**Kick-off: autonomous counterbalanced pallet forklift**

Our dealers want a driverless truck for small warehouses and factories where pallets still move by hand between line, floor store and low racking. It collects a pallet, carries it and stacks it without a driver. We plan 100 a year.

**Load**
- 800 kg, centred 500 mm from the face that the pallet stops against. Lift 2,500 mm, in 30 s or less.
- Main pallet: 1,120 mm square, 135 high, closed underneath. Its openings are 98 high and lie 95 to 380 either side of centre.
- Some sites use EUR pallets, entered from the 800 side, with openings 73 to 300 from centre.
- Forks hook on to ISO 2328 class 1A, so dealers can offer other lengths.

**Space**
- Doorways are 2,000 high.
- Under mezzanines it lifts a pallet by 1,100 with no part of the truck above 2,200.
- No wider than the main pallet. With that pallet aboard, 3,300 long at most.
- Upper floors limit the empty truck to 1,400 kg.

**Duty**
- Indoors, on dry concrete, with ramps up to 3 %, loaded, in either direction.
- 1 m/s on open routes.
- 24 V supply, 4,100 W of motors in all, and six hours on a charge. It charges itself at a dock.

**Safety**
- ISO 3691-4 for driverless trucks, and the ISO 22915-2 tilt tests.
- People walk in the same aisles.

**Service**
- A dealer's technician exchanges the battery and the lift's power unit on site, without a crane.

**Making it**
We are a small industrial-truck builder with machining, sheet and plate cutting, bending, welding, coating and an assembly hall. Regular suppliers cover castings, forgings, gears, plastics, rubber, hydraulics, wiring and electronics.

---

## What the load asks of the truck

I put the origin under the load axle. The fork's face is at 185 and the pallet stops at 400, so that sensors and their guards fit between. The rated load then hangs 400 + 500 = 900 mm out: 800 × 0.90 = 720 kg m. On the 1,120 pallet the centre lies at 960, so the same moment allows 750 kg.

The truck stands on two load wheels and one wheel 1,100 behind them. I estimate its holding moment at 1,011 kg m, 1.40 times the load's. The rear wheel carries 1,011 / 1.1 = 919 kg empty and (1,011 − 720) / 1.1 = 265 kg loaded. That 265 kg governs traction, braking and mass.

## Choosing the layout

| Choice | Taken | Rejected | Why it loses |
|---|---|---|---|
| Mast | two stages, full free lift | one stage | the top carriage roller would need uprights 3 m high; doors are 2 m |
| | | plain two stages | at 1,100 of lift the inner mast is 550 up: 1,800 + 550 = 2,350, over 2,200 |
| Drive | one steered, driven wheel in the nose | two driven load wheels | they grip better, but 75 kg of drive at the load axle gives up 75 × 1.1 = 83 kg m |
| Ballast | steel plates | iron casting | the nose is full, and iron is about 8 % lighter for the same room |
| White covers | vacuum forming | injection moulding | 100 sets a year don't carry tools of this size |

## Weight only where it has a lever

Ballast fills the nose from x = 947, round the motor and up to 760. Fourteen plates, 100 thick, are clamped by four M20 rods. Elsewhere I cut windows in the base, mast wall, frames and bulkheads, and make most panels of aluminium.

It still weighs about 1,610 kg. Taking 210 kg out of the ballast, at about 1.07 m, would leave 1,011 − 225 = 786 kg m and only 60 kg on the drive wheel under load. It couldn't climb the ramp, so I keep the weight and report the miss. As it is, the truck must stay off upper floors. Would the buyer take a version there without those 210 kg, limited to (786 − 265 × 1.1) / 0.96 = 515 kg on the 1,120 pallet, or a little less once the load wheels have brakes?

## Two cylinders, one pump

A 50 mm cylinder on the inner mast lifts the carriage 1,250 through two leaf chains at 2:1. A 35 mm plunger then lifts the inner mast another 1,250. Pressure sets the order, taking 173 kg for the carriage and 97 for the inner mast:

- free lift: 2 × 973 × 9.81 / 1,963 mm² = 9.7 MPa
- main lift: 1,070 × 9.81 / 962 mm² = 10.9 MPa

Each chain carries 4.8 kN against 33. The plunger stands on spherical washers, so it takes no side load as the mast bends. Even a plain 35 mm bar over the full 2,724 would buckle at 20.6 kN, against 10.5 kN of load.

The channels are 91 × 48 × 12. Carriage rollers sit 370 apart. The payload puts 7,850 × 887 / 370 / 2 = 9.4 kN on each, and the carriage brings that to about 10.4 kN. Contact pressure is near 590 MPa, on a track that should first yield at about 635.

## Moving and steering

| Axis | Needed | Available |
|---|---|---|
| Traction | 2,410 kg on 3 %: 709 N, plus 1.5 % rolling, 355 N; × 0.105 m = 112 N m | 4.8 N m × 30, less losses: 130 N m |
| Holding | 709 × 0.105 = 74 N m, or 2.5 N m at the motor | 16 N m spring-applied brake |
| Steering on the spot | 0.6 × 9,015 N × 20 mm mean arm = 108 N m | 150 N m, 300 peak |
| Free lift | 19.1 kN | 24 kN |
| Main lift | 10.5 kN | 12.5 kN |

At 3,000 rpm the 30:1 gearbox gives 1.1 m/s on the 210 wheel. A crossed-roller bearing, 115 × 240 × 28, carries the drive under a 20 mm shelf. The shelf's seats are milled in one set-up, which fixes the gear centres.

Each load wheel carries (1,610 + 800 − 265) / 2 = 1,073 kg, on a tyre rated 1,300. At its 35 mm journal's root the stub axle sees 10.5 kN × 37.5 / 4,209 = 94 MPa. At the wheel arm its spigot would see 10.5 kN × 80.5 / 6,097 = 139 MPa without help from the welds; notches and weld fatigue there are to be worked out before release.

## What each family is made of

| Pieces | Material | Process and what it asks |
|---|---|---|
| Base, wall, frames, bulkheads | S355 | laser-cut and welded; windows come with the cut |
| Ballast | S235 | flame-cut; plain outlines |
| Mast rails | S355 | sawn channel; tracks masked for coating |
| Thick mast ties | S355 | plasma-cut, 30 and 40 thick |
| Fork bars; roller plates | S355 | milled lip; laser-cut |
| Sheaves; steering pinion | 42CrMo4 | turned; hobbed |
| Ring gear; wheel hubs | C45 | turned and hobbed; turned |
| Side panels, doors, hood | 5052-H32 | laser-cut; hood rolled at both ends |
| Nose cover, shoulder, lid, console | ABS, 3 mm | vacuum-formed, routed; 2.5 to 5° of draft |
| Five cover mounts | PA12 | powder-printed, as each has its own shape |
| Anti-tip pads, cable pulley | acetal | turned |

Forks are bought forgings, each rated 1,000 kg at 500. Ours carry 400 kg at 715: 286 kg m against 500. Motors, gearboxes, cylinders, hydraulic pack, battery, bearings, scanners and controllers are bought too.

## Seeing people and pallets

The nose scanner looks 184 above the floor. Forks first, the truck creeps at 0.3 m/s. A scanner between the forks looks along them below 50 of lift, and one at the mast foot looks under them above 100, or above 200 with a pallet. In between, the truck only lifts and lowers while standing. Flaps at the stops confirm the pallet, and sensors in the fork tips look ahead of the blades.

## Cables and hoses

One hose feeds the main cylinder direct. The free lift's hose and two sensor leads run through an energy chain behind the mast. The leads continue over a pulley with the chain sheaves' radius, so they keep their length. The steered motor's cores hang in a free loop for ±90°. Both poles are wired, and the frame carries no current.

## Building and servicing

Weld and coat the chassis, then fit wheels, controllers and steered drive. The mast is built on a bench, set on two dowels and held by eight M16. Ballast, battery, electronics tray and covers follow, and the forks come last.

The 130 kg battery rolls out sideways through a door onto a roller table. The hydraulic pack slides out through a 228 × 360 window on the far side. The nose cover comes off alone for brake, controllers and fuses.

## Check against the brief

| Target | Verdict |
|---|---|
| 800 kg at 500 | to be tested; holding moment 1.40 times the load's; 750 kg on the 1,120 pallet |
| Lift 2,500 in 30 s | met by calculation: 1,250 + 1,250; 12.5 + 12.5 = 25 s |
| 1,120 pallet | met: forks span 240 to 340; lowered, they reach from 24 to 83 high, in openings from 15 to 113 |
| EUR pallet | forks fit at 170 to 270; its centre lies 400 + 600 = 1,000 out, which allows 720 kg; the scanner's narrower view between them is to be tested |
| ISO 2328 class 1A | met for hook height and lip; **missed for the latch**: the narrow notches take our lock screw, not a standard latch, so the upper bar needs notches to the standard, and our forks its latch; the notches' sizes and spacing and the latch's seat are to be worked out with the forge |
| 2,000 doors | met: 1,800 |
| Under 2,200 at 1,100 lift | met: backrest top at 1,960 |
| Width; length with pallet | met: 1,000; 2,964 |
| 1,400 kg | **missed: about 1,610 kg** |
| 3 % ramps, loaded | torque met; grip to be tested |
| 1 m/s | met: 1.1 |
| 24 V, 4,100 W | met: 1,500 + 400 + 2,200 |
| Six hours | to be tested; 24 × 210 / 6 allows 840 W on average |
| Dock charging | provided: two side contacts, 60 A, 3.5 h |
| People in the aisles, ISO 3691-4, ISO 22915-2 | **missed: the load wheels lack brakes**; the rest to be tested; I expect tipping at 22 % with the load low and 7 % at full lift |
| Service without a crane | met: the 130 kg battery rolls out, the 22.5 kg pack slides out on rails |

Weak spots:

- **Grip.** Forks downhill on 3 %, the drive wheel keeps about 229 kg, so climbing needs friction of 1,064 / 2,246 = 0.47. Dry concrete gives about 0.6; a wet ramp gives too little. Only this wheel is braked. A loaded truck could slide into someone, so both load wheels must get spring-applied brakes. Together they need 709 × 0.09 = 64 N m to hold, but must stay under (0.07 − 0.015) × 2,410 × 9.81 × 0.09 = 117 N m, or a stop at full lift tips the truck; stopping torque, room, added weight and safety outputs are to be worked out.
- **Roller tracks.** They have about 7 % in hand before first yield, with the load at rest. Jolts and uneven sharing between the two sides could use that up and must be worked out first; if they do, the rails need a harder steel.
- **Sheave bearings.** Each carries 19.1 / 2 = 9.5 kN at the rated load and 14.7 at the 150 bar limit, and the load hangs on it. A sealed ball bearing 6305 has a static rating of only about 11.6, so I use cylindrical roller bearings NUP 305: same size, over twice that rating, but open. They are packed with grease when the mast is built, and must be greased again at each yearly service, the far one with the cable pulley off.
- **Sag.** At full lift the loaded fork tips hang about 28 low, so the computer adds the sag to its target height.
- **Floor clearance.** The anti-tip pads stand 12 over the floor, which limits thresholds. The foot of a 3 % ramp alone takes 214 × 0.03 = 6 of that. I need the highest threshold on the routes from the buyer.

## One braked wheel, narrow notches

The model below still has no brakes on the load wheels, and the narrow fork notches. The brakes, and the sums still open on stub axles and roller tracks, hold up the release of every truck; the notches hold up only dealers' forks, and the buyer's answer only upper floors.

design.py (build123d, millimetres) builds the pieces and their assembly, and ends with product, the parts list, where each made piece names the folder of its shop programs. Its other words: bodies: what moves as one, the first standing still; joins: how the copies of a body hold; joints: a tree, each at 0 in the pose drawn; stops: copies that meet at the end of a range; couples: gears, screws, belts and cables; rolls: how it runs on the floor; cables: drawn only; order: each copy with the way it comes from, and how far; show: about six seconds of the product at work; along: threaded on before the wire is fixed; carries: the load of its use; yearly: how many are made in a year; spec: the ratings, loads, sizes and flows of such a product; drives: what moves each axis; tools: tool points with their payload; unit: two parts of one bought reducer or screw. Part 1 of 6:

FILE: design.py
"""Driverless counterbalanced pallet stacker, lifting to 2,500 mm on a two-stage mast with full free lift.

It is rated 800 kg at 500 from the pallet stops (750 kg on the 1,120 pallet), on floors that slope 3 % at most.
The origin is on the floor under the load axle, +x points to the nose, the forks point to -x.
Of a pair, copy 1 is on the near side (-y).
"""
import functools
import itertools
import math

from build123d import *


X, Y, Z = Vector(1, 0, 0), Vector(0, 1, 0), Vector(0, 0, 1)
SIDES = (-1, 1)
PITCH = {3: 0.5, 4: 0.7, 5: 0.8, 6: 1, 8: 1.25, 10: 1.5, 12: 1.75, 16: 2, 20: 2.5}  # ISO 261 coarse
CLEAR = {3: 3.4, 4: 4.5, 5: 5.5, 6: 6.6, 8: 9, 10: 11, 12: 13.5, 16: 17.5}  # ISO 273 medium
RIVET_HOLE, RIVET_SINK, CLINCH_HOLE, INSERT_HOLE = 7, 10, 6.4, 7  # for M5 rivet nuts, M5 clinch nuts and M6 heat-set inserts
EDGE_BREAK = 0.3  # on cut edges that a hand meets

# ---- chassis
BASE_Z, BASE_T, BASE_Y, BASE_NOSE = 40, 20, 478, (1220, 165, 1500)  # nose: corner's start, corner radius, front radius
FLOOR = BASE_Z + BASE_T
BODY_X, BODY_Y, BODY_NOSE, NOSE_TURN = 128, 385, (1085, 140, 1190), 77
PANEL_T, FRAME_T, SEAM = 2, 8, 1.5
FRAME_OUT = BODY_Y - PANEL_T
FRAME_Y = FRAME_OUT - FRAME_T
WALL_X, WALL_T, MAST_BAY = 146, 12, 305
BULKHEAD_X, BULKHEAD_T, BULKHEAD_TOP = (445, 768), 10, 930
FRONT_X = BULKHEAD_X[1] + BULKHEAD_T
ARM_T, CHEEK_Y, CHEEK_T, BRIDGE_T = 25, 150, 12, 8
BRIDGE_WAYS = [(930, s * 90) for s in SIDES]  # for cables
BALLAST_T, BALLAST_X, BALLAST_Y, BALLAST_RODS = 100, 947, 256, (1040, 1110)  # it fills the nose, where its lever is longest
CHEEK_ROOM, MOTOR_ROOM, BALLAST_SIDE, CAP_PLATE_X = CHEEK_Y + CHEEK_T + 9, 112, 354, 985
ROUND_THE_MOTOR = [(BALLAST_X, BALLAST_SIDE), (BALLAST_X, MOTOR_ROOM), (1165, MOTOR_ROOM, MOTOR_ROOM)]
# Plates a side and their outline: the fronts follow the nose, the lower ones clear the charging studs, and the cap leaves a way to the fuses
BALLAST = {"Ballast plate": (3, [(BALLAST_X, CHEEK_ROOM), (1232, CHEEK_ROOM), (1212, 285), (1194, 322), (1166, 350), (1120, 368), (1025, 368), (1025, 338), (BALLAST_X, 338)]),
           "Upper ballast plate": (2, [*ROUND_THE_MOTOR, (1204, 45), (1228, 45), (1219, MOTOR_ROOM), (1203, 170), (1184, 295), (1170, 325), (1146, BALLAST_SIDE)]),
           "Top ballast plate": (1, [*ROUND_THE_MOTOR[:2], (1156, MOTOR_ROOM, MOTOR_ROOM), (1193, 63), (1211, 63), (1207, MOTOR_ROOM), (1183, 170), (1164, 295), (1151, 325), (1128, BALLAST_SIDE)]),
           "Cap ballast plate": (1, [(CAP_PLATE_X, BALLAST_SIDE), (CAP_PLATE_X, MOTOR_ROOM), (1178, MOTOR_ROOM), (1149, 220), (1138, 295), (1126, 325), (1104, BALLAST_SIDE)])}
KEEL_X, KEEL_T, KEEL_INSET = 1000, 10, 50  # a further plate under the nose, inside the bumper's rail and flush with it
KEEL_VENTS = [(1150, s * 320) for s in SIDES]  # they vent the welded lap
DRIVE_WAY = 276  # the drive goes in from below
# Weight counts only at the nose: windows lighten the rest of the chassis, and thin sheets close those that lead outside
FLOOR_WINDOW, LINER_T, LINER_LAP, FLOOR_WAY = (180, 735, -335, 335), 1.5, 8, (397, 307)
DRAIN_D, DRAINS = 6, [(x, s * 290) for x in (225, 690) for s in SIDES]
WALL_WINDOW = [(-230, 180, 80), (230, 180, 80), (325, 270, 80), (325, 775, 30), (100, 775, 20), (100, 995, 20), (290, 995, 20), (215, 1135, 50),
               (-215, 1135, 50), (-290, 995, 20), (-60, 995, 20), (-60, 808, 20), (-325, 808, 30), (-325, 270, 80)]  # round the seats of hose and fan
FRAME_WINDOWS = [[(320, 945, 30), (660, 945, 18), (660, 985, 18), (320, 1020, 30)],
                 [(800, 385, 20), (1010, 385, 20), (1000, 560, 20), (800, 560, 20)], [(800, 620, 20), (990, 620, 20), (935, 860, 20), (800, 860, 20)]]
ARM_TAIL = (220, 320, 90)  # where its top starts to fall, its end, and its height there
PAD_X, PAD_Y, PAD_D, PAD_H, PAD_SEAT = 1279, 260, 80, 28, 12
BUMPER_W, BUMPER_Z, BUMPER_LIP = 22, (30, 58), 42
BUMPER_SCREWS = [(x, s * y) for x, y in ((185, 452), (520, 452), (860, 452), (1200, 452), (1388, 150)) for s in SIDES]
FAN_AT, FAN_SIZE, FAN_CUT, FAN_FRAME, FAN_PITCH = (-150, 900), 120, 125, (160, 8), 146
CABLE_WAY, LEAD_WAY, WALL_WAYS = 44, 18, [(0, 100), (-75, 100), (140, 950)]  # main lift's hose, sensors on the mast foot, carriage
MOTOR_CLAMP, CHARGE_CLAMPS = (955, -165), [(850, 590), (885, 590)]  # they carry the steered motor's loop and the charging cables
LARGE_CLAMP, SMALL_CLAMP = (24, 20, 6), (8, 15, 5)  # bore, reach and stud
PACK_X, PACK_Z, PACK_FEET, PACK_SEAT, PACK_RAIL = 300, 350, 84, 240, (20, 25)  # it slides out on two rails, over the far window's sill
PACK_WINDOW = (PACK_X - 114, PACK_X + 114, PACK_SEAT)
PACK_ENDS = {"motor_plus": (0, -215, 20, 74), "motor_minus": (0, -185, 20, 74), "lowering": (40, 0, 36, 125), "holding": (2, -18, 30, 120),
             "pressure": (2, 24, 22, 115), "main": (-35, -16, 22, 90), "free": (-35, 16, 22, 90)}  # studs, coils, transducer and G3/8 ports: x, y, diameter, top

# ---- load wheels
WHEEL_D, WHEEL_W, WHEEL_Y, HUB_D, CAP_T = 180, 85, 413, 120, 4
TYRE_GRIP, BAND_T = 0.09, 5  # the tyre's steel band is pressed on
AXLE_Z = WHEEL_D / 2
WHEEL_BEARING, WHEEL_SEATS, AXLE_SPIGOT = (35, 72, 17), (5, 50), 40  # 6207; seats from the wheel's inner face
FENDER_TOP, FENDER_T, END_T = 190, 4, 10

# ---- steered drive
DRIVE_X, DRIVE_D, DRIVE_W, DRIVE_BOLTS = 1100, 210, 80, (75, 5)
HELICAL_RATIO, BEVEL_RATIO, LAYSHAFT_Y, PINION_GRIP = 3.75, 8, 71, 0.02
INPUT_BEARING, INPUT_BEARING_Z, INPUT_SHOULDER, INPUT_FLOAT = (35, 62, 14), 236, 40, 3  # 6007 on the helical pinion's hub
INPUT_LAND, INPUT_BALL = 44, 8  # its inner ring's outside and its balls
DRIVE_Z = DRIVE_D / 2
MODULE, RING_TEETH, PINION_TEETH, BACKLASH, STEER_RATIO = 3, 85, 17, 0.12, 60
PINION_X = DRIVE_X - MODULE * (RING_TEETH + PINION_TEETH) / 2
GEAR_Z, GEAR_W, PINION_W, PILOT_D, SHAFT_D, KEY_W, KEY_TO = 250, 30, 32, 90, 20, 6, 12.8  # keyway DIN 6885
SLEW_Z, SLEW, SLEW_INNER, SLEW_OUTER = 283, (115, 240, 28), (139, 12), (217, 12)  # bolt circles and their counts
SHELF_Z, SHELF_T, SHELF_BORE, SHELF_RECESS = 308, 20, 192, 3
SHELF_TOP = SHELF_Z + SHELF_T
MOTOR_Z, MOTOR_D, MOTOR_L, MOTOR_BOLTS = 345, 150, 240, (180, 4, 45)
BRAKE_D, BRAKE_L, BRAKE_BOLTS, ENCODER_BOLTS = 128, 48, (112, 3, 90), (70, 2)
STEER_PILOT, STEER_BOLTS, STEER_L, SERVO_L, SERVO_BOLTS = 60, (106, 4, 45), 112, 120, (70, 4, 45)
STRIKER_Z, STOP_R, STOP_ANGLE = 338, 115, 103  # steel stops at 95 degrees
DRIVE_DOWEL, DOWEL_ANGLE, DOWEL_OUT = (6, 16), 15, 5  # clocks gearbox, ring gear, slewing ring and adapter to each other
CENTRE_SWITCH_X, CENTRE_SWITCH_H, CENTRE_SWITCH_FEET = 127, 18, 14  # it sees the striker screw when the wheel stands straight
ANGLE_TOOTH, ANGLE_L, ANGLE_FEET = 35, 62, [(s * 26, s * 26) for s in SIDES]  # the angle encoder's own pinion meets this tooth of the ring gear

# ---- mast
RAIL_W, RAIL_H, RAIL_T, RAIL_BACK, RAIL_GAP, MAST_TOP = 91, 48, 12, 89, 4, 1800
RAIL_X = RAIL_BACK - RAIL_W / 2
OUTER_Y, INNER_Z = 300, 68
INNER_Y, CARRIAGE_Y = (OUTER_Y - k * (RAIL_H + RAIL_GAP) for k in (1, 2))  # outer faces of the nested members
LUG_W, LUG_L, LUG_Y, LUG_Z, LUG_PITCH, MAST_DOWEL = 35, 120, 282, (125, 1160), 60, (12, 30)
TIE_X, TIE_Y, TIE_Z, TIE_T, TIE_DIP, TIE_EYE = 175, 280, (1572, 1718), 8, 1615, (211, 1688)
BOTTOM_TIE, MIDDLE_TIE, TOP_TIE = (145, 30), (760, 20), (1550, 40)  # underside and thickness
ROLLER_D, ROLLER_W, MAST_ROLLERS, CARRIAGE_ROLLERS = 66.5, 34, (97, 525), (575, 945)
PIVOT_D, PIVOT_HOLE, SIDE_ROLLER, SIDE_PLAY = 42, 30, (20, 15), 0.5  # combined bearings: the side roller runs on the rail's web
PIVOT_L, PIVOT_SOCKET, CAP_FLANGE, CAP_SCREW_X = 34, (34, 11), (48, 1.5), 13  # socket: diameter, floor; flange: diameter, thickness
SHIMS = 4  # 2 to 6 as the weldments measure, the same under roller and cap: they set the side play at the tightest place, and take up wear
CAP_TOP, SIDE_ROLLER_Z = SHIMS + ROLLER_W, OUTER_Y - RAIL_T - INNER_Y - SIDE_PLAY - SIDE_ROLLER[0] / 2
STUB_BEARING, STUB_COLLAR, STUB_HOLE, STUB_L, STUB_THREAD = (25, 62, 17), 4, 20, 25, 19  # NUP 305, packed with grease
MAIN_X, MAIN_D, MAIN_STROKE, MAIN_GLAND, RAM_D = 115, 55, 1250, 130, 35
BALL_SEAT, SEAT_R, FLOAT_WASHER, END_FLOAT = 8, 17, 1.5, 0.5  # the main cylinder tilts on a spherical washer at each end, DIN 6319, and takes no side load
MAIN_FOOT, MAIN_HEAD, SHOULDER_SCREW = FLOOR + BALL_SEAT, TOP_TIE[0] - BALL_SEAT, (12, 10, 16)  # ISO 7379: shoulder, thread and its length
FREE_X, FREE_D, FREE_STROKE, FREE_LUG_Z = 35, 60, 625, 850
LIFTED = 450  # the forks stand so far above their lowest place
HEAD_Z, HEAD_Y, SHEAVE_Z, CHAIN_R, CHAIN_H = 1200, 56, 1250, 47.5, 15
CHAIN_Y = HEAD_Y + STUB_COLLAR + STUB_BEARING[2] / 2
ROLLER_STOPS, ROLLER_STOP_X = (INNER_Z + 12, MAST_TOP - 12), 23  # 11 below and 9 above the ram's own ends, for the chains' stretch and wear
WIRE_AT, WIRE_FEET = (40, 125), 32  # draw-wire encoder
REAR_SCANNER_AT, REAR_SCANNER_FEET = (65, -105), 61
# An energy chain in a trough takes the free lift's hose and the carriage's two leads to the inner mast; the leads go on over a pulley
LOOP_X, LOOP_Y, LOOP_Z, LOOP_R, LINK, LINK_END = 128, 127, 155, 75, (26, 20), 30  # the loop's centre and radius; a link outside and inside
LOOP_ENDS, LOOP_SCREWS, TROUGH = (BOTTOM_TIE[0] + BOTTOM_TIE[1] / 2, 820), (24, 40), (95, 34, 30, 805)  # trough: half width, depth, lip, top
TIE_SEAT, TIE_BACK = LOOP_X - (WALL_X - LOOP_X), 108  # the inner ties' back edge, at the chain's end and at the trough's lip
HOSE_D, HOSE_X, ELBOW_AT, ELBOW_D, ELBOW_DROP, BANJO_Z, BANJO_D, FERRULE_Z = 12, LOOP_X - 3, (LOOP_Y + LOOP_R, 950), 18, 45, 192, 14, 230
LEAD_D, LEAD_X, LEAD_Y, LEAD_PITCH, GLAND, TENSIONER_Y, TENSIONER_H = 6, LOOP_X + 6.5, 100, 8, (20, 28), 126, 150

# ---- carriage and forks; the carrier has the height and lip of ISO 2328 class 1A, but narrow notches for a lock screw
FORK_W, FORK_T, FORK_Y, FORK_FACE, FORK_L, SHANK_L = 100, 40, 290, -185, 1300, 435
FORK_Z = 20 + LIFTED
FORK_TIP = FORK_FACE - FORK_L
TIP_T, TIP_W, TAPER_L, POINT_L, HEEL_R, HEEL_OUT_R = 22, 64, 300, 110, 20, 35
RAKE = 1  # the empty blades rise by so many degrees, half of what the rated load bends mast and forks at full lift
POCKET, COVER, COVER_SINK, COVER_SCREWS = (120, 26, 16), (128, 50, 3), 0.5, [(s * 32, s * 19) for s in SIDES]  # the tip sensor lies under a cover
POCKET_X, SENSOR, SENSOR_X, SENSOR_SCREWS, SOCKET_L = 72, (32, 20, 11), -57, [(12, -5), (26, 5)], 32  # the pocket's middle from the tip, the lens from there
GROOVE_W, GROOVE_DEPTH, GROOVE_INSET, GROOVE_X, GROOVE_TOP, POTTING = 10, 8, 16, FORK_TIP + 122, 175, (4.5, 135)  # its lead's way in the flank
FORK_HOLE, FORK_HOLES = 8.5, (FORK_TIP + 350, FORK_TIP + 500)
FORK_SCANNER_AT, FORK_SCANNER_SHELF = (-225, 536), (150, 6)  # between the forks, it scans 145 over the floor when they are down
BAR_X, BAR_T, BAR_H, BAR_Y, LIP, LIP_H, NOTCH = FORK_FACE + FORK_T, 30, 80, 340, 16, 13, (10.5, 8)
NOTCHES = [s * (FORK_Y - 70 * k) for s in SIDES for k in range(3)]  # the inner two suit a EUR pallet, EN 13698-1
CARRIER_Z = (FORK_Z + 76, FORK_Z + 76 + 331)
HOOK_SIZE, HOOK_T, HOOK_DROP, HOOK_PLAY, HOOK_LIFT = 35, 28, 12, 0.5, 2
ROLLER_PLATE_T, ANCHOR_Z, ANCHOR_T, POST_PLATE_T = 20, 600, 20, 12
ROLLER_PLATE_WINDOW = (0, 46, 635, 885)  # it lies between the rails
REST_X, REST_W, REST_T, REST_Z, REST_R, REST_BOLTS = -80, 40, 10, (795, 1310), 55, (812, 848)
STOP_X, STOP_GAP, STOP_T, STOP_Z = (-400, -352), 48, 6, (585, 698, 733)  # pallet stop: box top, cap's rear and front
SADDLE_T, SADDLE_Z, SADDLE_PLAY, SADDLE_WAY, SADDLE_SCREWS = 4, 480, 1, -225, (-370, -260)  # screwed to the blade's neutral line; nothing is welded to the hardened fork
STRAP_X, STRAP_TOP = (-172, -147), 575
FLAP_AT, FLAP_L, FLAP_ANGLE, SWITCH_SCREWS = (-393, 690), 172, 19, [(-372, 635), (-372, 670)]  # the flap folds in between the cheeks
PALLET_X, PALLET, CARTON = -1015, (1120, 135, 22), (958, 606, 630)  # pallet: side, height, deck

# ---- covers
SILL_Z, SKIRT_Z, NOSE_SEAM_X, NOSE_TOP = 137, 63, 1053, 400
HOOD_X, HOOD_Z, HOOD_T, HOOD_R, HOOD_SCREWS = 282, (1190, 1230), 3, 27, (-330, 0, 330)
DOOR_X, DOOR_W, DOOR_Z, DOOR_LAP, DOOR_LOCK_Z, DOOR_TABS = 611.5, 333, (139, 914), 10, 849, (-130, 130)
TONGUE_W, TONGUE_TOP, DOOR_LOCK_GRIP = 40, 202, PANEL_T + FRAME_T + 0.5
CATCH_Z, CATCH_GAP = (177, 197), 10.5  # the unlocked door leans out 10 degrees
SERVICE_WINDOW, SERVICE_LAP = (*PACK_WINDOW, 600), 22  # the hydraulic pack comes out through it
SERVICE_SCREWS = [(x + s * 12, z) for x, s in zip(PACK_WINDOW, SIDES) for z in (265, 580)]
ROUND_LAMPS, OBLONG_LAMP, LAMP_STEM = [(189, 1131, 60), (868, 957, 72)], (174, 981, 42, 107), 16
LAMP_SPOTS = [lamp[:2] for lamp in (*ROUND_LAMPS, OBLONG_LAMP)]
PANEL_SCREWS = [(484, 1031), (703, 1005), (175, 200), (985, 135)]
SHOULDER_SCREWS, CLAMP_PLATE, CLAMP_PLATE_Y = [(387, 1096), (823, 1050)], (36, 26, 1.5), 388
SHOULDER_PLUG, PLUG_TILT = (920, 178, 1129), 8
TRIM_Z, TRIM_T, TRIM_SCREWS, NOSE_SCREW = (68, 143), 10, [(1068, 88), (1068, 123)], (1068, 370)
CHARGE_AT, CHARGE_SIZE, CONTACT_PITCH = (927, 281), (240, 174, 8), 114
CHARGE_SCREWS = [(u * 104, v * 71) for u in SIDES for v in SIDES]
CONTACT_SCREWS, CONTACT_WINDOW = [(CONTACT_PITCH / 2 + u * 13, v * 46) for u in SIDES for v in SIDES], (85, 35)
CONTACT_L, LUG_T, LUG_BARREL, DISC_T = 45, 2.5, (8.5, 34), 2.5  # the cable's lug lies between two nuts
LUG_SPACER = 10  # it holds lug and cable off the frame
SCANNER_X, SCANNER_Y, SCANNER_Z, GUARD_Z, GUARD_T = (1262, 1378), 62, (172, 196, 236), 248, 4  # heights: the window, which scans 184 over the floor, and the head
SCANNER_AXIS = SCANNER_X[0] + 54
SCANNER_FEET, GUARD_SCREWS, SCANNER_LEAD_Z = [(1240, s * 68) for s in SIDES], [(s * 40, z) for s in SIDES for z in (110, 150)], 88
DECK_SLOPE, HINGE_AT, HINGE_Y, HINGE_KNUCKLE, HINGE_LEAF, HINGE_HOLES = 6.2, (286, 1238), 271, 16, 5, (26, 18)
LID_L, LID_W, LID_H, LID_R, LID_EDGE, LID_DRAFT, LID_LOCK_X, LID_GRIP = 522, 696, 41, 40, 8, 5, 402, (380, 285, 90, 48)
HATCH, CONSOLE_WINDOW = (780, 320), (1030, 125)  # the shoulder's openings: front edge and half width
CONSOLE_X, CONSOLE_Y, CONSOLE_Z, CONSOLE_T = (809, 1082, 1158), 143, (1166, 1010, 927), 3
CONSOLE_DRAFT, CONSOLE_TOE, MOUNT_T, MOUNT_PAD = 3, (1144, CONSOLE_Z[2]), 4, 7
SCREEN, SCREEN_BODY, SCREEN_STUDS = (250, 154), (216, 130), [(u * 118, v * 55) for u in SIDES for v in SIDES]
STRIP, STRIP_Z = (264, 66), 967
STOP_BUTTON, BUTTONS, ANTENNAS, SHORT_ANTENNA = (964, 0), [(998, s * 90) for s in SIDES], [(920, s * 114) for s in SIDES], (864, -114)
POST_X, POST, UPPER_POST, POST_Z, UPPER_POST_Z, POST_PLATE = 842, (50, 4), (40, 3), 1400, (1290, 1562), 8
UPPER_POST_X = POST_X + 1  # drawn against the lower tube's front wall
POST_BOLTS, POST_SCREWS, CONSOLE_SCREWS = [(u * 38, v * 48) for u in SIDES for v in SIDES], (1305, 1345), (1085, 1110)
KEYPAD_Z, DOME_Z, CAMERA_FOOT, CAMERA_SCREWS, POST_EXIT = 1370, 1540, (890, 1548), (14, 36), (24, 1030)
MOUNT_SCREWS, NOSE_TONGUE, NOSE_PAD_Y = [(962, 885), (1050, 470)], 14, 320  # they hold the nose cover
NOSE_REST = (1044, 450)  # with them out it stands on these screw heads, its top behind the console
NOSE_MOUNTS = {f"{hand} {level} nose mount": (spot, s) for hand, s in zip(("Near", "Far"), SIDES) for level, spot in zip(("upper", "lower"), MOUNT_SCREWS)}
SKIN_Y, SKIN_T, SKIN_DRAFT, PANEL_FLANK, NOSE_CORNER = 388.4, 3, 2.5, 36, 50


def sin(a):
    return math.sin(math.radians(a))


def cos(a):
    return math.cos(math.radians(a))


def tan(a):
    return math.tan(math.radians(a))


def deck(x):
    return 1187 - (x - 288) * tan(DECK_SLOPE)


def blade(x):
    """The height of a fork's top face over the underside of its heel."""
    return FORK_T + (FORK_FACE - x) * tan(RAKE)


# The white skin. Each row is one section across the truck: the rim (x, z) on the side, the crown (x, z) on the centre line,
# the straight side beyond the rim, the corner's width, the front's sag, and the centre panel's height and half width.
SHOULDER_ROWS = [
    (299, 1081, 284, deck(284), 50, 36, 0, 0, 215), (400, 1071, 400, deck(400), 50, 36, 0, 0, 215),
    (600, 1050, 600, deck(600), 50, 36, 0, 0, 215), (740, 1036, 740, deck(740), 50, 36, 0, 0, 215),
    (808, 1029, 818, deck(818), 48, 38, 0, 0, 215), (845, 1025, 870, deck(870), 42, 46, 0, 8, 215),
    (880, 1020, 925, 1116, 32, 60, 2, 13, 215), (908, 1014, 985, 1099, 22, 78, 6, 14, 213),
    (932, 1002, 1040, 1065, 16, 95, 9, 15, 208), (952, 980, 1083, 1012, 14, 110, 12, 16, 202),
    (968, 946, 1112, 946, 14, 120, 15, 17, 194)]
NOSE_ROWS = [
    (969, 943, 1113, 943, 14, 120, 15, 17, 194), (998, 860, 1143, 860, 14, 124, 18, 18, 182),
    (1028, 760, 1175, 760, 14, 124, 21, 19, 167), (1048, 670, 1201, 670, 14, 124, 24, 20, 152),
    (1058, 610, 1216, 610, 14, 124, 26, 20, 140), (1064, 570, 1225, 570, 14, 124, 27, 19, 126),
    (1068, 542, 1230, 542, 14, 124, 28, 8, 112), (1072, 515, 1235, 515, 14, 124, 29, 0, 104),
    (1077, 480, 1241, 480, 14, 124, 30, 0, 104), (1081, 450, 1246, 450, 14, 124, 30, 0, 104),
    (1084, 428, 1257, 428, 19, 120, 30, 0, 104), (1087, 408, 1268, 408, 28, 114, 29, 0, 104),
    (1088, 380, 1270, 380, 32, 112, 28, 0, 104), (1088, 352, 1269, 352, 32, 112, 28, 0, 104)]

# ---- battery and electrics
BATTERY, BATTERY_Z, BED_X, BED_T, BED_ROLLERS, BED_ROLLER_D, LOCK_BAR_Z = (300, 700, 550), 210, 135, 12, (-324, 0, 324), 50, 170
BATTERY_GUIDE, BATTERY_GUIDE_Z, LEAD_IN = (5, 40, 2 * FRAME_Y - 2), 330, (12, 4)
SHEET_T, TRAY_X, TRAY_Y = 5, 300, 330
TRAY_TOP, PLATE_FACE = BULKHEAD_TOP + SHEET_T, FRONT_X + SHEET_T
TRAY_SCREW_Y, PLATE_SCREWS, BATTERY_WAY, PUMP_WAY = 310, [(s * 328, z) for s in SIDES for z in (625, 895)], (90, 830), (220, 878)
BOARD_AT, BOARD, BOARD_HOLES, BOARD_LIFT = (560, 20), (120, 80, 1.6), [(u * 55, v * 35) for u in SIDES for v in SIDES], 10
BOARD_PLUGS = {"supply": (-38, 30), "control": (10, 30), "sounder": (-38, -30), "fan": (-19, -30), "far lamps": (0, -30), "near lamps": (19, -30), "beacon": (38, -30)}
KEEPER_X, KEEPER_Z, KEEPER_T, KEEPER_SCREWS = (706, 745, 776), 1160.4, 3, [(763, s * 20) for s in SIDES]
FLANGE_T, PLUG_H, PLUG_PITCH = 3, 14, (18, 26)
# Cased units: length, width, height, one plug or stud for each lead, and their place on the tray or anchor bar (x, y) or on the controller plate (y, z).
ON_TRAY = {"Navigation computer": (210, 150, 65, "radio pallet_camera supply board safety keypad camera screen can", (620, -205)),
           "Safety controller": (200, 95, 75, "pressure rear_scanner computer outputs scanner traction_off start stop steering "
                                              "supply height forks bumper steering_off traction centre pump_off reset", (630, 235)),
           "Safety output module": (110, 50, 60, "supply valve control brake contactor charge precharge", (640, 115)),
           "Radio": (100, 75, 32, "near far remote dome computer", (372, -215)),
           "DC converter": (110, 70, 38, "minus plus computer board outputs safety", (372, 215)),
           "Sounder": (50, 50, 30, "board", (372, -70)),
           "Main switch": (100, 50, 40, "out in", (372, 125))}
ON_PLATE = {"Traction controller": (170, 140, 70, "u v w plus minus encoder can_in can_out off key", (-205, 780)),
            "Steering controller": (110, 80, 45, "motor encoder plus minus can_in can_out off key", (-25, 835)),
            "Pump controller": (140, 120, 60, "can_in can_out plus minus key off motor_plus motor_minus valve", (220, 790)),
            "Main contactor": (72, 60, 70, "in coil out", (80, 685)),
            "Main fuse": (70, 40, 35, "branch contactor battery", (-35, 680)),
            "Branch fuses": (90, 40, 35, "charge control steering battery busbar", (-148, 670)),
            "Charge contactor": (60, 50, 55, "contact coil fuse", (-256, 665)),
            "Plus busbar": (90, 24, 30, "contactor traction steering pump precharge", (235, 712)),
            "Minus busbar": (130, 24, 30, "charge control steering traction battery pump", (235, 682)),
            "Key fuses": (90, 36, 35, "traction switch steering pump precharge", (-40, 740)),
            "Precharge relay": (60, 44, 40, "in coil out", (76, 752))}
ON_CARRIAGE = {"Fork sensor box": (72, 50, 30, "near_tip safety far_tip near_flap scanner far_flap", (-72, 122))}
CASED = ON_TRAY | ON_PLATE | ON_CARRIAGE


# ================================================================ features
def block(x0, x1, y0, y1, z0, z1, mode=Mode.ADD):
    with Locations(((x0 + x1) / 2, (y0 + y1) / 2, (z0 + z1) / 2)):
        Box(abs(x1 - x0), abs(y1 - y0), abs(z1 - z0), mode=mode)


def on(at, way, x=None):
    """A place whose z points along the way."""
    return Plane(Vector(at), x_dir=x or (Y if abs(way.X) > 0.9 else X), z_dir=way).location


def bosses(spots, way, d, length, mode=Mode.ADD):
    with Locations(*[on(p, way) for p in spots]):
        Cylinder(d / 2, length, align=(Align.CENTER, Align.CENTER, Align.MIN), mode=mode)


def holes(spots, way, d, depth):
    bosses(spots, way, d, depth, Mode.SUBTRACT)


def blind_threads(spots, way, m, depth):
    holes(spots, way, m, depth)
    holes(spots, way, round(m - PITCH[m], 1), depth + 2 * PITCH[m])


def disc(d, z0, z1, mode=Mode.ADD):
    bosses([(0, 0, z0)], Z, d, z1 - z0, mode)


def bore(d, z0, z1):
    disc(d, z0, z1, Mode.SUBTRACT)


def circle_of(d, count, start=0, z=0, x=0):
    return [(x + d / 2 * cos(start + k * 360 / count), d / 2 * sin(start + k * 360 / count), z) for k in range(count)]


def shape(corners):
    """A sketch from corners (u, v) or (u, v, radius)."""
    points, ends, edges = [Vector(c[0], c[1]) for c in corners], [], []
    for k, (corner, p) in enumerate(zip(corners, points)):
        a, b = (points[k - 1] - p).normalized(), (points[(k + 1) % len(points)] - p).normalized()
        r, half = (corner[2] if len(corner) > 2 else 0), a.get_angle(b) / 2
        ends.append((p + a * (r / tan(half)), p + (a + b).normalized() * (r / sin(half) - r), p + b * (r / tan(half))) if r else (p,))
    for before, here in zip(ends[-1:] + ends, ends):
        if (here[0] - before[-1]).length > 1e-6:
            edges.append(Edge.make_line(before[-1], here[0]))
        if len(here) > 1:
            edges.append(Edge.make_three_point_arc(*here))
    return Face(Wire(edges))


def oblong(u0, u1, v0, v1, r=0):
    return [(u0, v0, r), (u1, v0, r), (u1, v1, r), (u0, v1, r)]


def mirrored_v(half):
    return half + [(c[0], -c[1], *c[2:]) for c in half[::-1]]


def mirrored_u(half):
    return half + [(-c[0], *c[1:]) for c in half[::-1]]


def plan(corners, z0, z1, mode=Mode.ADD):
    """Extrudes an outline in (x, y)."""
    extrude(Plane.XY.offset(z0) * shape(corners), z1 - z0, dir=Z, mode=mode)


def side(corners, y0, y1, mode=Mode.ADD):
    """Extrudes an outline in (x, z)."""
    extrude(Plane.XZ.offset(-y0) * shape(corners), y1 - y0, dir=Y, mode=mode)


def front(corners, x0, x1, mode=Mode.ADD):
    """Extrudes an outline in (y, z)."""
    extrude(Plane.YZ.offset(x0) * shape(corners), x1 - x0, dir=X, mode=mode)


def turned(profile, mode=Mode.ADD):
    """Revolves a profile in (r, z)."""
    revolve(Plane.XZ * shape(profile), Axis.Z, mode=mode)


def hexagon(flats, z0, z1, mode=Mode.ADD):
    plan([p[:2] for p in circle_of(flats / cos(30), 6)], z0, z1, mode)


def box_section(w, h, wall, z0, z1):
    plan(oblong(-w / 2, w / 2, -h / 2, h / 2, 2 * wall), z0, z1)
    plan(oblong(wall - w / 2, w / 2 - wall, wall - h / 2, h / 2 - wall, wall), z0, z1, Mode.SUBTRACT)


def sleeve(inside, outside, z0, z1, c=0.5):
    """The profile of a ring with its four edges broken."""
    a, b = inside / 2, outside / 2
    return [(a + c, z0), (b - c, z0), (b, z0 + c), (b, z1 - c), (b - c, z1), (a + c, z1), (a, z1 - c), (a, z0 + c)]


def bent(path, t):
    """The section of a bent sheet: the path is one face, with its radii, and the metal lies to its left."""
    points, other = [Vector(c[0], c[1]) for c in path], []
    ways = [(b - a).normalized() for a, b in zip(points, points[1:])]
    for corner, p, a, b in zip(path, points, ways[:1] + ways, ways + ways[-1:]):
        q = p + Z.cross(a + b) * (t / (1 + a.dot(b)))
        other.append((q.X, q.Y, corner[2] - math.copysign(t, a.cross(b).Z)) if len(corner) > 2 else (q.X, q.Y))
    return path + other[::-1]


def break_rims():
    """Breaks the edges of the lowest and the highest faces, but for those of screw holes. A piece's blank is the piece before that."""
    levels = edges().filter_by(Plane.XY).group_by(Axis.Z)
    chamfer([edge for edge in levels[0] + levels[-1] if not (edge.is_closed and edge.radius <= 10)], EDGE_BREAK)


def nose_plan(x0, half, nose, grow=0):
    """Two straight sides, two round corners and a crowned front."""
    y, r = half + grow, nose[1] + grow
    x = nose[0] + r * tan(NOSE_TURN / 2)
    return [(x0, -y), (x, -y, r), (x + y / tan(NOSE_TURN), 0, nose[2] + grow), (x, y, r), (x0, y)]


def gear_sketch(teeth):
    """Involute teeth, 20 degrees."""
    pitch = MODULE * teeth / 2
    base, root, tip = pitch * cos(20), pitch - 1.25 * MODULE, pitch + MODULE
    involute = lambda r: math.degrees(math.tan(a := math.acos(min(base / r, 1))) - a)
    half = lambda r: 90 / teeth - math.degrees(BACKLASH / 2 / pitch) + involute(pitch) - involute(r)
    point = lambda r, k, s: Vector(r, 0).rotate(Axis.Z, k * 360 / teeth + s * half(r))
    radii, edges = [max(base, root) + (tip - max(base, root)) * (i / 4) ** 1.5 for i in range(5)], []
    for k in range(teeth):
        edges += [Edge.make_spline([point(r, k, s) for r in radii]) for s in SIDES]
        edges += [Edge.make_line(point(root, k, s), point(base, k, s)) for s in SIDES if base > root]
        edges.append(Edge.make_three_point_arc(point(tip, k, -1), point(tip, k, 0), point(tip, k, 1)))
        edges.append(Edge.make_three_point_arc(point(root, k, 1), point(root, k + 0.5, 0), point(root, k + 1, -1)))
    return Face(Wire.combine(edges)[0])


def even(rows, count):
    """Rows at even steps, on curves that pass through the given ones and never overshoot them."""
    steps = [(math.dist(a[:2], b[:2]) + math.dist(a[2:4], b[2:4])) / 2 for a, b in zip(rows, rows[1:])]
    rates = [[(v - u) / h for u, v in zip(a, b)] for a, b, h in zip(rows, rows[1:], steps)]
    slopes = [rates[0], *([2 * p * q / (p + q) if p * q > 0 else 0 for p, q in zip(a, b)] for a, b in zip(rates, rates[1:])), rates[-1]]
    out = []
    for i in range(count):
        s, k = i * sum(steps) / (count - 1), 0
        while k < len(steps) - 1 and s > steps[k]:
            s, k = s - steps[k], k + 1
        t, h = s / steps[k], steps[k]
        out.append([(1 + 2 * t) * (1 - t) ** 2 * a + t * (1 - t) ** 2 * h * p + t * t * (3 - 2 * t) * b + t * t * (t - 1) * h * q
                    for a, b, p, q in zip(rows[k], rows[k + 1], slopes[k], slopes[k + 1])])
    return out


SHOULDER, NOSE = even(SHOULDER_ROWS, 25), even(NOSE_ROWS, 37)


def half_profile(row):
    """Points from the side's tangent over the corner and the centre panel to the centre line."""
    rx, rz, cx, cz, straight, corner, sag, rise, half = row
    rim, way = Vector(rx, 0, rz), Vector(cx - rx, 0, cz - rz)
    depth, inner = way.length, SKIN_Y - corner - straight * tan(SKIN_DRAFT)
    spots = [(inner + corner * cos(a), straight + (depth - sag - straight) * sin(a)) for a in (0, 15, 30, 45, 60, 75, 90)]
    foot, top = half + PANEL_FLANK / 2, half - PANEL_FLANK / 2
    for y, share in (((inner + foot) / 2, 0), (foot, 0.07), (half, 0.5), (top, 0.93), (top - 25, 1), (top / 3, 1)):
        spots.append((y, depth - sag * (y / inner) ** 2 + rise * share))
    return [rim + way.normalized() * d + Vector(0, y, 0) for y, d in spots]


def tangent(a, b, c):
    """The way of a smooth line at b, between a and c."""
    return ((b - a) / (b - a).length ** 2 + (c - b) / (c - b).length ** 2).normalized()


def skin_lines(rows, wall, margin):
    """For each row the skin's line, a wall further in and a margin past the rim: its three edges and its two ends."""
    grid, lines = [half_profile(r) for r in rows], []
    gaps = [sum((line[k + 1] - line[k]).length for line in grid) for k in range(len(grid[0]) - 1)]
    knots = list(itertools.accumulate((gap / gaps[0] for gap in (*gaps, sum(2 * line[-1].Y for line in grid), *gaps[::-1])), initial=0))
    for i, (row, line) in enumerate(zip(rows, grid)):
        way = Vector(row[2] - row[0], 0, row[3] - row[1]).normalized()
        square, half = way.cross(Vector(0, 1, 0)), []
        for k, p in enumerate(line):
            after = line[k + 1] if k + 1 < len(line) else Vector(p.X, -p.Y, p.Z)
            across = tangent(line[k - 1], p, after) if k else way
            inward = across.cross(square)
            along = grid[min(i + 1, len(rows) - 1)][k] - grid[max(i - 1, 0)][k]
            half.append(p + inward * wall * math.hypot(1, along.dot(inward) / along.dot(square)))
        points = half + [Vector(p.X, -p.Y, p.Z) for p in half[::-1]]
        step = (half[1] - half[0]).length
        rising, falling = (way * s - Vector(0, tan(SKIN_DRAFT), 0) for s in (1, -1))
        crown = Edge.make_spline(points, [rising * step, falling * step], parameters=knots, scale=False)
        a, b = points[0] - rising * (row[4] + margin), points[-1] + falling * (row[4] + margin)
        lines.append(([Edge.make_line(a, points[0]), crown, Edge.make_line(points[-1], b)], a, b))
    return lines


def skin_body(rows, wall=0.0, margin=0.0):
    """The solid under the skin."""
    return Solid.make_loft([Wire([*edges, Edge.make_line(b, a)]) for edges, a, b in skin_lines(rows, wall, margin)])


def skin_shell(rows):
    """The skin with its wall."""
    pairs = zip(skin_lines(rows, 0, 0), skin_lines(rows, SKIN_T, 0))
    return Solid.make_loft([Wire([*out, Edge.make_line(b, d), *(e.reversed() for e in inner[::-1]), Edge.make_line(c, a)]) for (out, a, b), (inner, c, d) in pairs])


# ================================================================ chassis weldment
CUT = Mode.SUBTRACT


def make_base_plate(blank=False):
    with BuildPart() as part:
        plan(nose_plan(BODY_X, BASE_Y, BASE_NOSE) + mirrored_v([(BODY_X, MAST_BAY), (WALL_X, MAST_BAY)]), BASE_Z, FLOOR)
        holes([(DRIVE_X, 0, BASE_Z)], Z, DRIVE_WAY, BASE_T)
        holes([(PINION_X, 0, BASE_Z)], Z, 80, BASE_T)
        holes([(x, s * BALLAST_Y, BASE_Z) for x in BALLAST_RODS for s in SIDES], Z, 20, BASE_T)
        holes([(PAD_X, s * PAD_Y, BASE_Z) for s in SIDES], Z, 10, BASE_T)
        holes([(*p, BASE_Z) for p in (*SCANNER_FEET, *BUMPER_SCREWS[:2], *((PAD_X, s * 117) for s in SIDES))], Z, 6, BASE_T)
        blind_threads([(*p, BASE_Z) for p in BUMPER_SCREWS[2:]], Z, 6, 12)
        plan(oblong(*FLOOR_WINDOW, 30), BASE_Z, FLOOR, CUT)
        if not blank:
            break_rims()
    return part.part


def make_floor_sheet():  # keeps the dust out and the cooling air in
    with BuildPart() as part:
        with BuildSketch():
            add(shape(oblong(*FLOOR_WINDOW, 30)))
            offset(amount=LINER_LAP)
        extrude(amount=LINER_T)
        holes([(*FLOOR_WAY, 0)], Z, LEAD_WAY, LINER_T)  # for the bumper's lead
        holes([(*p, 0) for p in DRAINS], Z, DRAIN_D, LINER_T)
    return part.part


def make_mast_wall():
    arm, top, dowel = FRAME_Y - ARM_T - 0.5, HOOD_Z[1] - HOOD_T, (MAST_DOWEL[0] + 0.2) / 2
    with BuildPart() as part:
        front(mirrored_u([(arm, FLOOR), (arm, 170), (FRAME_Y, 170), (FRAME_Y, top, HOOD_R)]), 0, WALL_T)
        holes([(0, s * LUG_Y, z + u * LUG_PITCH / 2) for s in SIDES for z in LUG_Z for u in SIDES], X, CLEAR[16], WALL_T)
        holes([(0, -LUG_Y, LUG_Z[1])], X, 2 * dowel, WALL_T)  # the mast hangs plumb in a hole and a slot while it is bolted
        front(oblong(LUG_Y - dowel - 2, LUG_Y + dowel + 2, LUG_Z[1] - dowel, LUG_Z[1] + dowel, dowel), 0, WALL_T, CUT)
        holes([(0, *ELBOW_AT)], X, ELBOW_D + 0.5, WALL_T)
        holes([(0, *p) for p in WALL_WAYS], X, CABLE_WAY, WALL_T)
        front(WALL_WINDOW, 0, WALL_T, CUT)
        holes([(0, LOOP_Y + LOOP_R - y, LOOP_ENDS[1]) for y in LOOP_SCREWS], X, 5, WALL_T)
        front(oblong(*(middle + s * FAN_CUT / 2 for middle in FAN_AT for s in SIDES), 8), 0, WALL_T, CUT)
        holes([(0, FAN_AT[0] + u * FAN_PITCH / 2, FAN_AT[1] + v * FAN_PITCH / 2) for u in SIDES for v in SIDES], X, 4, WALL_T)
        blind_threads([(WALL_T / 2, y, top) for y in HOOD_SCREWS], -Z, 6, 12)
    return part.part


def make_wall_cover():  # it closes the mast wall's window from inside
    with BuildPart() as part:
        with BuildSketch(Plane.YZ):
            add(shape(WALL_WINDOW))
            offset(amount=LINER_LAP)
        extrude(amount=LINER_T)
    return part.part


def make_chain_trough():  # its lip keeps the energy chain's fixed leg off the moving ties
    half, depth, lip, top = TROUGH
    with BuildPart() as part:
        plan(bent([(-depth, -half), (0, -half, 2 * PANEL_T), (0, half, 2 * PANEL_T), (-depth, half, 2 * PANEL_T), (-depth, half - lip)], PANEL_T), FLOOR + 6, top)
    return part.part


def make_pack_rail():
    width, height = PACK_RAIL
    with BuildPart() as part:
        block(-width / 2, width / 2, -FRAME_Y, FRAME_Y, -height, 0)
        bore(10, -height, 0)
    return part.part


CONTACT_OPENING = oblong(*(middle + s * half for middle, half in zip(CHARGE_AT, CONTACT_WINDOW) for s in SIDES), 15)


def make_side_frame():
    jamb, rear_tab, front_tab = DOOR_W / 2 - DOOR_LAP, *SHOULDER_SCREWS
    tab = lambda x, z: [(x + 24, z - 32, 4), (x + 20, z + 10, 8), (x - 20, z + 14, 8), (x - 24, z - 27, 4)]
    opening = mirrored_u([(TONGUE_W / 2, TONGUE_TOP, 18), (TONGUE_W / 2, SILL_Z, 4), (jamb, SILL_Z, 10), (jamb, DOOR_Z[1] - DOOR_LAP, 12)])
    with BuildPart() as part:
        side([(BODY_X, FLOOR), (1083, FLOOR), (1083, 390), (1066, 480), (1038, 670), (990, 855), (958, 940), (900, 1008), *tab(*front_tab), *tab(*rear_tab),
              (280, 1078, 16), (270, HOOD_Z[0] - 1, 4), (BODY_X, HOOD_Z[0] - 1)], 0, FRAME_T)
        side([(DOOR_X + u, v, r) for u, v, r in opening], 0, FRAME_T, CUT)
        for window in (oblong(*PACK_WINDOW, 900, 12)[:2] + oblong(*PACK_WINDOW, 900, 50)[2:], CONTACT_OPENING, *FRAME_WINDOWS):
            side(window, 0, FRAME_T, CUT)
        holes([(x, 0, z) for x, z in LAMP_SPOTS], Y, LAMP_STEM + 1, FRAME_T)
        holes([(x, 0, z) for x, z in (*PANEL_SCREWS, *SHOULDER_SCREWS, *TRIM_SCREWS, *SERVICE_SCREWS, NOSE_SCREW, NOSE_REST)], Y, 6, FRAME_T)
        holes([(x, 0, z) for x, z in MOUNT_SCREWS], Y, 7, FRAME_T)
        holes([(x, 0, z) for x, z in CHARGE_CLAMPS], Y, SMALL_CLAMP[2], FRAME_T)
        holes([(CHARGE_AT[0] + u, 0, CHARGE_AT[1] + v) for u, v in CHARGE_SCREWS], Y, 6, FRAME_T)
        holes([(CHARGE_AT[0] + u, 0, CHARGE_AT[1] + v) for u, v in CONTACT_SCREWS], Y, 4, FRAME_T)
    return part.part


def make_bulkhead():
    with BuildPart() as part:
        front(oblong(-FRAME_Y, FRAME_Y, FLOOR, BULKHEAD_TOP), 0, BULKHEAD_T)
        front([(-340, 640, 20), (340, 640, 20), (340, 846, 15), (180, 846, 15), (180, 882, 15), (-340, 882, 20)], 0, BULKHEAD_T, CUT)
        front(oblong(-340, 340, 360, 610, 30), 0, BULKHEAD_T, CUT)
        front(oblong(-135, 135, 85, 295, 30), 0, BULKHEAD_T, CUT)
        for s in SIDES:  # a socket reaches the lower mast bolts through here
            front(oblong(s * 177, s * 335, 75, 295, 15), 0, BULKHEAD_T, CUT)
        holes([(0, *PUMP_WAY)], X, CABLE_WAY, BULKHEAD_T)
        holes([(0, *p) for p in PLATE_SCREWS], X, 6, BULKHEAD_T)
        blind_threads([(BULKHEAD_T / 2, s * TRAY_SCREW_Y, BULKHEAD_TOP) for s in SIDES], -Z, 5, 10)
    return part.part


def make_wheel_arm():
    knee, end, low = ARM_TAIL
    with BuildPart() as part:
        side([(-55, BASE_Z, 30), (BODY_X - 0.5, BASE_Z), (BODY_X - 0.5, FLOOR), (end, FLOOR), (end, low), (knee, 170, 40), (-55, 170, 70)], 0, ARM_T)
        holes([(0, 0, AXLE_Z)], Y, AXLE_SPIGOT, ARM_T)
    return part.part


def make_drive_cheek():
    with BuildPart() as part:
        side([(FRONT_X, FLOOR), (1215, FLOOR), (1215, 240, 20), (1175, SHELF_Z), (FRONT_X, SHELF_Z)], 0, CHEEK_T)
    return part.part


SHELF_OUTLINE = mirrored_v([(FRONT_X - DRIVE_X, -168), (90, -168, 10), (122, -70), (140, -30, 30)])
STEER_STOPS = [(STOP_R * cos(STOP_ANGLE), s * STOP_R * sin(STOP_ANGLE), 0) for s in SIDES]
ANGLE_TURN = ANGLE_TOOTH * 360 / RING_TEETH
ANGLE_AT = Vector(DRIVE_X - PINION_X, 0).rotate(Axis.Z, ANGLE_TURN)
SHELF_CLAMPS = [(x, s * y, 0) for x, y in ((-280, 130), (-150, 140), (45, 145), (92, 108)) for s in SIDES]  # they hold it for milling


def make_drive_shelf():
    with BuildPart() as part:
        plan(SHELF_OUTLINE, 0, SHELF_T)
        bore(SHELF_BORE, 0, SHELF_T)
        bore(SLEW[1] + 0.1, 0, SHELF_RECESS)  # pilot of the slewing bearing
        holes([(PINION_X - DRIVE_X, 0, 0), ANGLE_AT], Z, STEER_PILOT + 0.1, SHELF_T)
        holes([ANGLE_AT + p for p in ANGLE_FEET], Z, 4, SHELF_T)
        holes(circle_of(*SLEW_OUTER), Z, 8, SHELF_T)
        holes(circle_of(*STEER_BOLTS, x=PINION_X - DRIVE_X), Z, 6, SHELF_T)
        holes(STEER_STOPS, Z, 12, SHELF_T)
        holes([(CENTRE_SWITCH_X, s * CENTRE_SWITCH_FEET, 0) for s in SIDES], Z, 4, SHELF_T)
        holes(SHELF_CLAMPS, Z, CLEAR[6], SHELF_T)
    return part.part


def make_bridge():
    with BuildPart() as part:
        plan(mirrored_v([(FRONT_X, -FRAME_Y), (950, -FRAME_Y), (975, -130, 30)]), 0, BRIDGE_T)
        holes([(*p, 0) for p in BRIDGE_WAYS], Z, CABLE_WAY, BRIDGE_T)
        holes([(POST_X, 0, 0)], Z, 32, BRIDGE_T)
        holes([(POST_X + u, v, 0) for u, v in POST_BOLTS], Z, 8, BRIDGE_T)
        holes([(*MOTOR_CLAMP, 0)], Z, 6, BRIDGE_T)
    return part.part


def make_bed_rail():
    end, top, axis = BATTERY[1] / 2 + 0.5, BATTERY_Z - 10, BATTERY_Z - BED_ROLLER_D / 2
    with BuildPart() as part:
        front(oblong(-end, end, FLOOR, top), 0, BED_T)
        for y in BED_ROLLERS:
            front([(y - 6.2, top), (y - 6.2, axis - 6, 6.2), (y + 6.2, axis - 6, 6.2), (y + 6.2, top)], 0, BED_T, CUT)
        for s in SIDES:
            front(oblong(s * 35, s * 303, 75, 175, 12), 0, BED_T, CUT)
            blind_threads([(BED_T / 2, s * end, LOCK_BAR_Z)], Y * -s, 6, 12)
    return part.part


def make_battery_guide():
    (t, width, length), (run, drop) = BATTERY_GUIDE, LEAD_IN
    with BuildPart() as part:
        side(mirrored_u([(length / 2, 0), (length / 2, t - drop), (length / 2 - run, t)]), -width / 2, width / 2)
    return part.part


def make_battery_lock_bar():
    with BuildPart() as part:
        plan(oblong(-150, 150, -15, 80, 8), 0, 6)
        holes([(s * BED_X, 0, 0) for s in SIDES], Z, 7, 6)
    return part.part


def make_ballast_plate(name):
    with BuildPart() as part:
        plan([(*corner, 10)[:3] for corner in BALLAST[name][1]], -BALLAST_T / 2, BALLAST_T / 2)
        holes([(x, BALLAST_Y, -BALLAST_T / 2) for x in BALLAST_RODS], Z, 24, BALLAST_T)
    return part.part


def make_keel_ballast_plate(blank=False):
    z = BASE_Z - KEEL_T
    with BuildPart() as part:
        plan(nose_plan(KEEL_X, BASE_Y, BASE_NOSE, -KEEL_INSET), z, BASE_Z)
        r = DRIVE_WAY / 2 + LINER_LAP
        plan([(KEEL_X, -r), (DRIVE_X + r, -r, r), (DRIVE_X + r, r, r), (KEEL_X, r)], z, BASE_Z, CUT)
        fillet(part.edges().filter_by(Axis.Z).group_by(Axis.X)[0], 5)
        holes([(PAD_X, s * PAD_Y, z) for s in SIDES], Z, PAD_D + 4, KEEL_T)
        holes([(*p, z) for p in KEEL_VENTS], Z, DRAIN_D, KEEL_T)
        if not blank:
            break_rims()
    return part.part

PAD_PROFILE = [(CLEAR[10] / 2, 0), (PAD_D / 2, 0), (PAD_D / 2, PAD_H - 5), (PAD_D / 2 - 5, PAD_H), (11, PAD_H), (11, PAD_SEAT), (CLEAR[10] / 2, PAD_SEAT)]


def make_anti_tip_pad():
    with BuildPart() as part:
        turned(PAD_PROFILE)
    return part.part


# ================================================================ load wheels; z = 0 is the wheel's inner face
AXLE_ROOT, AXLE_GROOVE = FRAME_Y - WHEEL_Y, (33, WHEEL_SEATS[1] + WHEEL_BEARING[2], 1.6)  # groove DIN 471: diameter, start, width
AXLE_JOURNAL = (WHEEL_BEARING[0] - 0.02) / 2  # g6: the inner rings stand still, and the wheel slides off
AXLE_PROFILE = [(0, AXLE_ROOT - 22), (AXLE_SPIGOT / 2 - 1.2, AXLE_ROOT - 22), (AXLE_SPIGOT / 2 - 0.2, AXLE_ROOT - 21), (AXLE_SPIGOT / 2 - 0.2, AXLE_ROOT), (29, AXLE_ROOT),
                (29, -8), (22, -1), (22, WHEEL_SEATS[0]), (AXLE_JOURNAL, WHEEL_SEATS[0]), (AXLE_JOURNAL, 72), (AXLE_JOURNAL - 1, 73), (0, 73)]
HUB_L, HUB_BORE, HUB_GROOVE = WHEEL_W - CAP_T, (WHEEL_BEARING[1] - 0.03) / 2, (75, AXLE_GROOVE[1], 2.65)  # N7; groove DIN 472
HUB_SEAT, HUB_SHOULDER = (HUB_D + TYRE_GRIP) / 2, HUB_D / 2 + 3
HUB_PROFILE = [(32, -3), (HUB_SHOULDER - 0.5, -3), (HUB_SHOULDER, -2.5), (HUB_SHOULDER, 0), (HUB_SEAT, 0), (HUB_SEAT, HUB_L - 3), (HUB_D / 2 - 1, HUB_L),
               (HUB_BORE + 0.8, HUB_L), (HUB_BORE, HUB_L - 0.8), (HUB_BORE, WHEEL_SEATS[0]), (32, WHEEL_SEATS[0])]
TYRE_PROFILE = [(HUB_D / 2 + BAND_T, 0), (WHEEL_D / 2 - 5, 0), (WHEEL_D / 2, 5), (WHEEL_D / 2, WHEEL_W - 5), (WHEEL_D / 2 - 5, WHEEL_W), (HUB_D / 2 + BAND_T, WHEEL_W)]
SPACER_PROFILE = sleeve(63, 2 * HUB_BORE - 0.2, WHEEL_SEATS[0] + WHEEL_BEARING[2], WHEEL_SEATS[1])
CAP_SPIGOT, CAP_GRIP = 5, 0.09
CAP_PROFILE = [(0, HUB_L - CAP_SPIGOT), (HUB_BORE - 0.5, HUB_L - CAP_SPIGOT), (HUB_BORE + CAP_GRIP / 2, HUB_L - CAP_SPIGOT + 1), (HUB_BORE + CAP_GRIP / 2, HUB_L),
               (HUB_D / 2 - 1, HUB_L), (HUB_D / 2 - 1, WHEEL_W - 1), (HUB_D / 2 - 2, WHEEL_W), (0, WHEEL_W)]


def groove(d, start, width):
    turned(oblong(d / 2, d, start, start + width), CUT)


def make_stub_axle():
    with BuildPart() as part:
        turned(AXLE_PROFILE)
        groove(*AXLE_GROOVE)
    return part.part


def make_wheel_hub():
    with BuildPart() as part:
        turned(HUB_PROFILE)
        bore(HUB_GROOVE[0], HUB_GROOVE[1], sum(HUB_GROOVE[1:]))
    return part.part


def make_load_tyre():
    with BuildPart() as part:
        turned(TYRE_PROFILE)
    return part.part


def make_tyre_band():
    with BuildPart() as part:
        turned(sleeve(HUB_D, HUB_D + 2 * BAND_T, 0, WHEEL_W, 0.8))
    return part.part


def make_bearing_spacer():
    with BuildPart() as part:
        turned(SPACER_PROFILE)
    return part.part


def make_hub_cap():
    with BuildPart() as part:
        turned(CAP_PROFILE)
        bore(8, 0, WHEEL_W)  # a long screw in place of the flush one jacks the cap off
    return part.part


def make_fender():
    r, wrap = FENDER_TOP - AXLE_Z, 45
    x, run = -r * tan(wrap / 2), r * tan(wrap / 2) + 14
    with BuildPart() as part:
        side(bent([(BODY_X - END_T, FENDER_TOP), (x, FENDER_TOP, r), (x - run * cos(wrap), FENDER_TOP - run * sin(wrap))], FENDER_T), 0, WHEEL_Y + WHEEL_W - BODY_Y)
    return part.part


def make_fender_cheek():
    with BuildPart() as part:
        side(oblong(32, BODY_X - END_T, BASE_Z, FENDER_TOP - FENDER_T), 0, FENDER_T)
        holes([(0, 0, AXLE_Z)], Y, WHEEL_D + 8, FENDER_T)
    return part.part


def make_fender_end():
    with BuildPart() as part:
        front(oblong(0, WHEEL_Y + WHEEL_W - FRAME_Y - 2, BASE_Z, FENDER_TOP, 3), BODY_X - END_T, BODY_X)
    return part.part


# ================================================================ steering
GEAR_HUB, SLEW_PILOT = SLEW_Z - GEAR_Z, SLEW[0] / 2 - 0.02
RING_PROFILE = [(PILOT_D / 2 + 0.8, 0), (MODULE * (RING_TEETH + 2) / 2, 0), (MODULE * (RING_TEETH + 2) / 2, GEAR_W), (82, GEAR_W), (82, GEAR_HUB), (SLEW_PILOT, GEAR_HUB),
                (SLEW_PILOT, GEAR_HUB + 5), (SLEW_PILOT - 1, GEAR_HUB + 6), (PILOT_D / 2, GEAR_HUB + 6), (PILOT_D / 2, 0.8)]
